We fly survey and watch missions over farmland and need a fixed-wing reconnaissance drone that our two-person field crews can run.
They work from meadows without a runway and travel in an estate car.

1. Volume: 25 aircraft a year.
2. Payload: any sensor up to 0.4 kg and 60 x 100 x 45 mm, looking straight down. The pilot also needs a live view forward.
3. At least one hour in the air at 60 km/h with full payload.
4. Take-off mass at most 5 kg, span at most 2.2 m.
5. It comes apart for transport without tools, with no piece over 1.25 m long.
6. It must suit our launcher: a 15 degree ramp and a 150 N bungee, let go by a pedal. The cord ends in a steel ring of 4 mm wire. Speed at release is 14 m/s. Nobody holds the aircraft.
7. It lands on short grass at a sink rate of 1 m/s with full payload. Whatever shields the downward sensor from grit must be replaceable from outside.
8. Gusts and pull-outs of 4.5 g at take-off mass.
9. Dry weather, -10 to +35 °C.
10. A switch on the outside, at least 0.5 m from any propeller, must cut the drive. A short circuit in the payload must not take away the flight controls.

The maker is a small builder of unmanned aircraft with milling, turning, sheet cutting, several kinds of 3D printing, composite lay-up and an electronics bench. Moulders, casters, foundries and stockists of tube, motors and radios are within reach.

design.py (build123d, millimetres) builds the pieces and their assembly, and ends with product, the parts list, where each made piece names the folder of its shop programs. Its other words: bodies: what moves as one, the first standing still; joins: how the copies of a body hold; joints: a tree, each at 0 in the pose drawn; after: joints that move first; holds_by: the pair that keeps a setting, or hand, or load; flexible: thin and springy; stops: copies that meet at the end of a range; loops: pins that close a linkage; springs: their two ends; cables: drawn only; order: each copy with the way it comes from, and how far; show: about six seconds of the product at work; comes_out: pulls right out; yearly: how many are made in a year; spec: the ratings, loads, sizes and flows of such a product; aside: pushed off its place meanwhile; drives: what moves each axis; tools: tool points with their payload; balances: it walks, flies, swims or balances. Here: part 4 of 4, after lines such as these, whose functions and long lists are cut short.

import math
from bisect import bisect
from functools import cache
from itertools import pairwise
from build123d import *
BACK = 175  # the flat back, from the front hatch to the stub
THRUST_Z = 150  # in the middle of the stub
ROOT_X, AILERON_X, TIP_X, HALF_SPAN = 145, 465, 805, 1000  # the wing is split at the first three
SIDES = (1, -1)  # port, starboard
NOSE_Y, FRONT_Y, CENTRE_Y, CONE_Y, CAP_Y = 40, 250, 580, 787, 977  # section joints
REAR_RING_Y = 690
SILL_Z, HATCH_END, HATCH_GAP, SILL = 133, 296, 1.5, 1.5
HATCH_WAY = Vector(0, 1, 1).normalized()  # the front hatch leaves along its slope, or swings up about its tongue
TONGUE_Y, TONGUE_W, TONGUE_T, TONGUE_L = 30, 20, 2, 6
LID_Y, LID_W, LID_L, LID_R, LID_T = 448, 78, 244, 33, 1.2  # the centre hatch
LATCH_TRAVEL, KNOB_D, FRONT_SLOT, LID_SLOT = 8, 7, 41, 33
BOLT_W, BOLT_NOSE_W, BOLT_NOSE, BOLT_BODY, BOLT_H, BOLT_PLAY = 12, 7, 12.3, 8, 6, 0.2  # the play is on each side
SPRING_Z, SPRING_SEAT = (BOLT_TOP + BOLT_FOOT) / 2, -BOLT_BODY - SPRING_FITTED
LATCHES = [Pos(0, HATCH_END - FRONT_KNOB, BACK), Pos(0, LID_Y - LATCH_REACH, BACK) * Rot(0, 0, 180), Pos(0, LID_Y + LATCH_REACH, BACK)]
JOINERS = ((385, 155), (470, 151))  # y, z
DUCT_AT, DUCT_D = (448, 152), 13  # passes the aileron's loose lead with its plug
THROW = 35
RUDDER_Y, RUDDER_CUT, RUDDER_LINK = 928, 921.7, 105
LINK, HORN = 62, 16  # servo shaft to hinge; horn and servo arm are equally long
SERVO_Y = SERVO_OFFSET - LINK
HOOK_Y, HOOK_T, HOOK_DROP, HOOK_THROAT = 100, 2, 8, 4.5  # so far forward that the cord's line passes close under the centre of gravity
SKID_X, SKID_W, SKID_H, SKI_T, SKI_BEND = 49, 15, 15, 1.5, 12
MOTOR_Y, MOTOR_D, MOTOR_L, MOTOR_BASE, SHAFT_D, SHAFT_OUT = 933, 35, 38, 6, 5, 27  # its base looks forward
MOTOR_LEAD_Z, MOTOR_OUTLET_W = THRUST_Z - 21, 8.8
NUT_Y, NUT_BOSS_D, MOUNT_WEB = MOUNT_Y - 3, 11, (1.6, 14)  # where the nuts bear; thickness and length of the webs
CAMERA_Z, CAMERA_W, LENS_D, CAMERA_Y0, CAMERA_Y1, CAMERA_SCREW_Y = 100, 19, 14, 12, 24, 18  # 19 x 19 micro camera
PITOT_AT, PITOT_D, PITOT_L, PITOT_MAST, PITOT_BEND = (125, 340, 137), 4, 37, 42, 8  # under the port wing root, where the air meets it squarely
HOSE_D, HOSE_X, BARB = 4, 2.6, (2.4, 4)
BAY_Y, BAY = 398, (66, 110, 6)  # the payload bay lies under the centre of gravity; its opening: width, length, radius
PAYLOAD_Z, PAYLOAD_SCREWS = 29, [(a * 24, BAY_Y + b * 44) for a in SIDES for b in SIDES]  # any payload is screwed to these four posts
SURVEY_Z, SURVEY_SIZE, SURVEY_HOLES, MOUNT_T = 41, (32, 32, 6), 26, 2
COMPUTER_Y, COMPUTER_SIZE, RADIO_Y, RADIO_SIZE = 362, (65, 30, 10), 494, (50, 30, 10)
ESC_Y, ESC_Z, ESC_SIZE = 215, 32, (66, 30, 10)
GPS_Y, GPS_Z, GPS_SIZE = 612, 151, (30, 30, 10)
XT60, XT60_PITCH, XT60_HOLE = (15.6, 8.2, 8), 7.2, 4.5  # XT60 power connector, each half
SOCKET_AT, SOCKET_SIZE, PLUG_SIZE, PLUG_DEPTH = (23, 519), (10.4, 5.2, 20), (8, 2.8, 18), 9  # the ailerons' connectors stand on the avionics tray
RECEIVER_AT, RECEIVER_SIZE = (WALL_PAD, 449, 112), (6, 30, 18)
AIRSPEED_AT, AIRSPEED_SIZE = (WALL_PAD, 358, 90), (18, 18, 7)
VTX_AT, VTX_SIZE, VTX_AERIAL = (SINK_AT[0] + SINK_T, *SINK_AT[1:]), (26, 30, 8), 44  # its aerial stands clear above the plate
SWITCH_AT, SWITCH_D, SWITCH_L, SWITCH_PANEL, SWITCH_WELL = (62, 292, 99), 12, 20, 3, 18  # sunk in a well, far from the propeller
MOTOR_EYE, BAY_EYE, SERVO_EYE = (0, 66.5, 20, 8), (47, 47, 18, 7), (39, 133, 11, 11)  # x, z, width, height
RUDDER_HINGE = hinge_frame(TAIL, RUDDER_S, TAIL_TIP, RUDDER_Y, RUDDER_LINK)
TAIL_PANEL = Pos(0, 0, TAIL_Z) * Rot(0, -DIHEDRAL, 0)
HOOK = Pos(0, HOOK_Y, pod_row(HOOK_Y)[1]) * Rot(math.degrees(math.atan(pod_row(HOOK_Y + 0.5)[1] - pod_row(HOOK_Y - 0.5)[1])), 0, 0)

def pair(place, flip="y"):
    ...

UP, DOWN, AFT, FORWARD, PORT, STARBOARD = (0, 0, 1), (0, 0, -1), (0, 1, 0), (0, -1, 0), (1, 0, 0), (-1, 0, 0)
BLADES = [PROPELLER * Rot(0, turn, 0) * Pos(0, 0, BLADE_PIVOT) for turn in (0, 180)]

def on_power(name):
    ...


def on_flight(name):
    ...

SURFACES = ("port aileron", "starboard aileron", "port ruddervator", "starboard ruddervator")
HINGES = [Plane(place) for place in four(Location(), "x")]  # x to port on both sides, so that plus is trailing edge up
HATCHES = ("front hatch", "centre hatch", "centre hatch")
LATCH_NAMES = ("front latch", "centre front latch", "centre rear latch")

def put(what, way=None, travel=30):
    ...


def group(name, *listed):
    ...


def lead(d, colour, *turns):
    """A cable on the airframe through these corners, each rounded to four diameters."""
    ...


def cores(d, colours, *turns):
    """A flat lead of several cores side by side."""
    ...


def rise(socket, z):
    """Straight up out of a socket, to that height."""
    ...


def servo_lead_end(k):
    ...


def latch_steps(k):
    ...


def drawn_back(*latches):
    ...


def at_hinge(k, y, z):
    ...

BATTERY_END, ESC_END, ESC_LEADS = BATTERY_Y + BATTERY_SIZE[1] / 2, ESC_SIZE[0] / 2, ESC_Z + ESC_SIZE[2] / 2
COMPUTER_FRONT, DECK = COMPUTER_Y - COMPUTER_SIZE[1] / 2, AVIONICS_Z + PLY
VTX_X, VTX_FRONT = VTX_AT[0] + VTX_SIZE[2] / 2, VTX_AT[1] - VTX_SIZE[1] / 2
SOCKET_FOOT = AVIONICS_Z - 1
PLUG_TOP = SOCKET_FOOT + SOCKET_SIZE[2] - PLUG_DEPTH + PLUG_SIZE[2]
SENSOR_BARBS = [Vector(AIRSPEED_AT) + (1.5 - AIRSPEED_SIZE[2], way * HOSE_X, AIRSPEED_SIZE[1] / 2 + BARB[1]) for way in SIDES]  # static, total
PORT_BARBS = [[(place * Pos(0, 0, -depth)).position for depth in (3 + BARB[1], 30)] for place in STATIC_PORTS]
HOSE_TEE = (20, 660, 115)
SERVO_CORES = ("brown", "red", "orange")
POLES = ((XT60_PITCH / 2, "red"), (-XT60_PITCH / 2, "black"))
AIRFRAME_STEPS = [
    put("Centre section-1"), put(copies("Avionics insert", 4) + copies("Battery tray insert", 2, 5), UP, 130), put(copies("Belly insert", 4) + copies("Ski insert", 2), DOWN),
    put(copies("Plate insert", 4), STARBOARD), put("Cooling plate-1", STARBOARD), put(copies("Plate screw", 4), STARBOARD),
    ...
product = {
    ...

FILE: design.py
    "joints": [
        *(joint for k, name in enumerate(SURFACES) for axis in [list(HINGES[k].x_dir)] for joint in (
            {"name": name, "type": "hinge", "on": "airframe", "moves": name, "at": at_hinge(k, 0, 0), "axis": axis, "range": [-THROW, THROW]},
            {"name": f"{name} servo", "type": "hinge", "on": "airframe", "moves": f"{name} servo", "at": at_hinge(k, -LINK, 0), "axis": axis},
            {"name": f"{name} pushrod", "type": "hinge", "on": f"{name} servo", "moves": f"{name} pushrod", "at": at_hinge(k, -LINK, -HORN), "axis": axis})),
        {"name": "propeller", "type": "hinge", "on": "airframe", "moves": "propeller", "at": [0, MOTOR_Y, THRUST_Z], "axis": list(AFT)},
        *({"name": f"blade {k} fold", "type": "hinge", "on": "propeller", "moves": f"blade {k}", "at": list(place.position), "axis": list(-Plane(place).x_dir), "range": [0, 90], "holds_by": "load"}
          for k, place in enumerate(BLADES, 1)),
        *({"name": name, "type": "slide", "on": hatch, "moves": name, "at": list(place.position + (0, 0, SPRING_Z)), "axis": list(-Plane(place).y_dir), "range": [0, LATCH_TRAVEL]}
          for name, hatch, place in zip(LATCH_NAMES, HATCHES, LATCHES)),
        # Both hatches are free after the first few millimetres, and are then carried off by hand
        {"name": "front hatch", "type": "slide", "on": "airframe", "moves": "front hatch", "at": [0, TONGUE_Y, SILL_Z], "axis": list(HATCH_WAY), "range": [0, 230],
         "comes_out": True, "holds_by": "hand", "after": {LATCH_NAMES[0]: LATCH_TRAVEL}},
        {"name": "centre hatch", "type": "slide", "on": "airframe", "moves": "centre hatch", "at": [0, LID_Y, BACK], "axis": list(UP), "range": [0, 30],
         "comes_out": True, "holds_by": "hand", "after": dict.fromkeys(LATCH_NAMES[1:], LATCH_TRAVEL)},
    ],
    "loops": [{"between": [f"{name} pushrod", name], "at": at_hinge(k, 0, -HORN), "axis": list(HINGES[k].x_dir)} for k, name in enumerate(SURFACES)],
    "stops": [
        {"joint": "front hatch", "at": 0, "between": ["Front hatch-1", "Front section-1"]}, {"joint": "centre hatch", "at": 0, "between": ["Centre hatch-1", "Centre section-1"]},
        *({"joint": name, "at": at, "between": [f"Latch bolt-{k}", f"Latch housing-{k}"]} for k, name in enumerate(LATCH_NAMES, 1) for at in (0, LATCH_TRAVEL)),
        *({"joint": f"blade {k} fold", "at": at, "between": [f"Propeller blade-{k}", "Propeller hub-1"]} for k in (1, 2) for at in (0, 90)),
    ],
    "springs": [{"copy": f"Latch spring-{k}", "from": [hatch, list((place * Pos(0, SPRING_SEAT, SPRING_Z)).position)], "to": [name, list((place * Pos(0, -BOLT_BODY, SPRING_Z)).position)]}
                for k, (name, hatch, place) in enumerate(zip(LATCH_NAMES, HATCHES, LATCHES), 1)],
    "drives": [
        *({"joint": name, "by": [f"Servo case-{k}", f"Servo arm-{k}"], "rated": 0.2, "peak": 0.41, "speed": 500} for k, name in enumerate(SURFACES, 1)),
        {"joint": "propeller", "by": ["Motor stator-1", "Motor rotor-1"], "rated": 0.4, "peak": 0.48, "speed": 60000},  # 10,000 rpm, 23 N of static thrust
    ],
    "tools": [{"on": "Payload tray-1", "at": [0, BAY_Y, PAYLOAD_Z], "payload_kg": 0.4}],  # the bay takes 60 x 100 x 45
    "balances": True,
    # Rails. 14.8 V 55 A: battery, XT60 (the isolator), power board; its shunts lie ahead of every load.
    # Drive rail, 14.8 V: two transistors that the arming switch turns on; XT60, speed controller, three phases to the motor (45 A); the switch's lit ring.
    # 6 V 5 A, from ahead of the drive rail through a 4 A fuse: two cores of the ten-core lead, flight board, four servos (1 A each, stalled), the ailerons' through the wing plugs.
    # So the arming switch is the stop button: off, it cuts the motor and leaves the servos live. Its two poles lie side by side, so that one bad contact cuts nothing.
    # The flight board reads the 6 V rail and reports it. Over another of the ten cores it reads the drive rail, divided down on the power board,
    # and gives throttle only after it has seen that rail go from off to on with the stick at idle.
    # 5 V, own 2 A time-lag fuse and regulator: flight board (3.3 V on board), receiver, radio, satellite receiver, airspeed sensor (0.5 A).
    # Payload, each on a 1 A fuse and a socket of its own kind: 14.8 V to the video transmitter (0.4 A), which feeds the nose camera;
    # a third core in its lead, and one of the ten, let the flight board set its power, behind a 1 kΩ resistor and a 3.6 V clamp on the power board that keep a short away;
    # a second 5 V regulator for the mission computer and its survey camera (0.8 A). Each servo holds its own driver and potentiometer.
    # Signal leads of several cores are drawn as one. Each servo's lead plugs into an extension in its bay, the motor's have bullet plugs, and a Y-piece joins the static hoses
    "cables": [
        *(lead(4.5, colour, (plug.X + x, BATTERY_END, 110), (plug.X + x, plug.Y, 110), plug + (x, 0, 2 * XT60[2])) for plug in [on_power("battery")] for x, colour in POLES),
        *(lead(4.5, colour, *rise(plug + (x, 0, 2 * XT60[2]), 106 + 1.5 * x), (-55, ESC_Y + x, 106 + 1.5 * x), (-55, ESC_Y + x, ESC_LEADS), (-ESC_END, ESC_Y + x, ESC_LEADS))
          for plug in [on_power("motor")] for x, colour in POLES),
        *cores(4, ("red", "yellow", "black"), (ESC_END, ESC_Y, ESC_LEADS), (54, ESC_Y, 45), (50, FRONT_Y, 48), *((BAY_EYE[0], y, BAY_EYE[1]) for y in (330, 495)), (0, 550, 41), (0, CENTRE_Y, 41),
               (0, CONE_Y, 88.5), (0, NUT_Y - 8, MOTOR_LEAD_Z), (0, MOTOR_Y, MOTOR_LEAD_Z)),
        lead(2, "white", *rise(on_flight("throttle"), 125), (-44, 330, 125), (-44, 290, 46), (-44, 262, 46), (-44, 244, ESC_LEADS), (-44, ESC_Y + 11, ESC_LEADS), (-ESC_END, ESC_Y + 11, ESC_LEADS)),
        lead(4, "grey", *rise(on_power("flight board"), 95), (0, 330, 119), *rise(on_flight("power"), 119)[::-1]),
        lead(2, "red", *rise(on_power("video"), 77), (23, 268, 77), (VTX_X, 270, 77), (VTX_X, 305, VTX_AT[2] - 5), (VTX_X, VTX_FRONT, VTX_AT[2] - 5)),
        lead(2, "yellow", (0, CAMERA_Y1, CAMERA_Z), (0, 36, CAMERA_Z), (-28, 42, 107), (-42, 52, 107), (-46, 110, 107), (-55, 180, 121), (-55, 258, 121), (VTX_X, 285, VTX_AT[2] + 5), (VTX_X, VTX_FRONT, VTX_AT[2] + 5)),
        lead(2, "blue", *rise(on_power("computer"), 81), (39, 262, 81), (8, 325, DECK + 4), (8, COMPUTER_FRONT, DECK + 4)),
        lead(2, "white", (0, BAY_Y - 12, SURVEY_Z + 4), (0, 332, SURVEY_Z + 4), (0, 332, DECK + 4), (0, COMPUTER_FRONT, DECK + 4)),
        lead(2, "blue", *rise(Vector(24, COMPUTER_Y + 13, DECK + COMPUTER_SIZE[2]), 111), *rise(on_flight("computer"), 111)[::-1]),
        lead(2, "green", *((AIRSPEED_AT[0] - AIRSPEED_SIZE[2] - x, AIRSPEED_AT[1], 95) for x in (0, 12)), (40, 390, 105), (-6, 390, 105), *rise(on_flight("airspeed"), 105)[::-1]),
        lead(2, "blue", *((RECEIVER_AT[0] - RECEIVER_SIZE[0] - x, RECEIVER_AT[1] - 10, 116) for x in (0, 10)), *rise(on_flight("receiver"), 116)[::-1]),
        lead(2, "blue", *rise(Vector(22, RADIO_Y, DECK + RADIO_SIZE[2]), 108), (30, 455, 108), *rise(on_flight("radio"), 108)[::-1]),
        lead(2.4, "green", (-8, GPS_Y - GPS_SIZE[1] / 2, GPS_Z + 3), (-8, 565, GPS_Z + 3), (-16, 500, 137), *rise(on_flight("satellite"), 121)[::-1]),
        lead(2.4, "red", Vector(SWITCH_AT) - (SWITCH_L, 0, 0), (on_power("stop").X, *SWITCH_AT[1:]), *rise(on_power("stop"), SWITCH_AT[2])[::-1]),
        *(cable for k, way in enumerate(SIDES) for socket in [Vector(way * SOCKET_AT[0], SOCKET_AT[1], SOCKET_FOOT)] for cable in (
            *cores(1.2, SERVO_CORES, *rise(on_flight(SURFACES[k]), 114), *((way * 40, 500, z) for z in (114, 76)), *rise(socket, 76)[::-1]),
            *cores(1.2, SERVO_CORES, *rise(Vector(socket.X, socket.Y, PLUG_TOP), 129), (way * 30, DUCT_AT[0], 129), (way * 48, *DUCT_AT), (way * 520, *DUCT_AT), *servo_lead_end(k)),
            *cores(1.2, SERVO_CORES, *rise(on_flight(SURFACES[k + 2]), 111), (way * 10, 540, 115), *((way * SERVO_EYE[0], REAR_RING_Y + y, SERVO_EYE[1]) for y in (-12, 12)), (way * 3, 858, 141),
                   pair(TAIL_PANEL * RUDDER_HINGE * Pos(6 - RUDDER_LINK, SERVO_Y, 0))[k].position, servo_lead_end(k + 2)[1]))),
        # Air hoses: total pressure, and static pressure from both sides of the boom
        lead(HOSE_D, "light grey", *rise(Vector(PITOT_AT) + (0, 0, 4 + BARB[1]), 166), (50, PITOT_AT[1], 146.5), *rise(SENSOR_BARBS[1], 118)[::-1]),
        lead(HOSE_D, "light grey", *PORT_BARBS[0], HOSE_TEE, (50, 590, 115), (52, 540, 125), (52, 385, 125), *rise(SENSOR_BARBS[0], 125)[::-1]),
        lead(HOSE_D, "light grey", *PORT_BARBS[1], (-12, 700, 115), HOSE_TEE),
    ],
    "order": [
        group("airframe", *AIRFRAME_STEPS), *latch_steps(0), *latch_steps(1), *latch_steps(2),
        group("centre closed", put("Centre hatch-1"), put("@latch 2", DOWN), put("@latch 3", DOWN), {**put("@airframe", DOWN), "aside": drawn_back(1, 2)}),
        put("Front hatch-1"), put("@latch 1", DOWN, 60), {**put("@centre closed", -HATCH_WAY, 60), "aside": drawn_back(0)},
    ],
    "show": [
        *({"move": {"propeller": 900 * step, **dict(zip(SURFACES, angles))}, "seconds": 0.8, "steady": True}
          for step, angles in enumerate(((0, 0, 0, 0), (30, -30, 0, 0), (-30, 30, 0, 0), (0, 0, 30, 30), (0, 0, -30, -30), (10, -10, 30, -30), (0, 0, 0, 0)), 1)),
        {"move": {"blade 1 fold": 85, "blade 2 fold": 85, "port ruddervator": 15, "starboard ruddervator": 15}, "seconds": 0.8},
    ],
    "spec": {
        "size": [2 * HALF_SPAN, None, None],
        "grams": 3500,
        "volts": 14.8, "watts": 700,
        "loads": [
            *({"on": f"{side} inner wing-1", "newtons": 110, "way": list(UP), "at": [way * (AILERON_X - 5), *JOINERS[0]]} for side, way in zip(("Port", "Starboard"), SIDES)),
            {"on": "Firewall-1", "newtons": 23, "way": list(FORWARD), "at": [0, MOTOR_Y, THRUST_Z]},
            {"on": "Launch hook-1", "newtons": 150, "way": [0, -0.95, -0.31], "at": list((HOOK * Pos(0, 0, -HOOK_THROAT / 2)).position)},
            *({"on": f"Ski-{n}", "newtons": 315, "way": list(UP), "at": [way * SKID_X, BAY_Y, 0]} for n, way in enumerate(SIDES, 1))],
    },
}
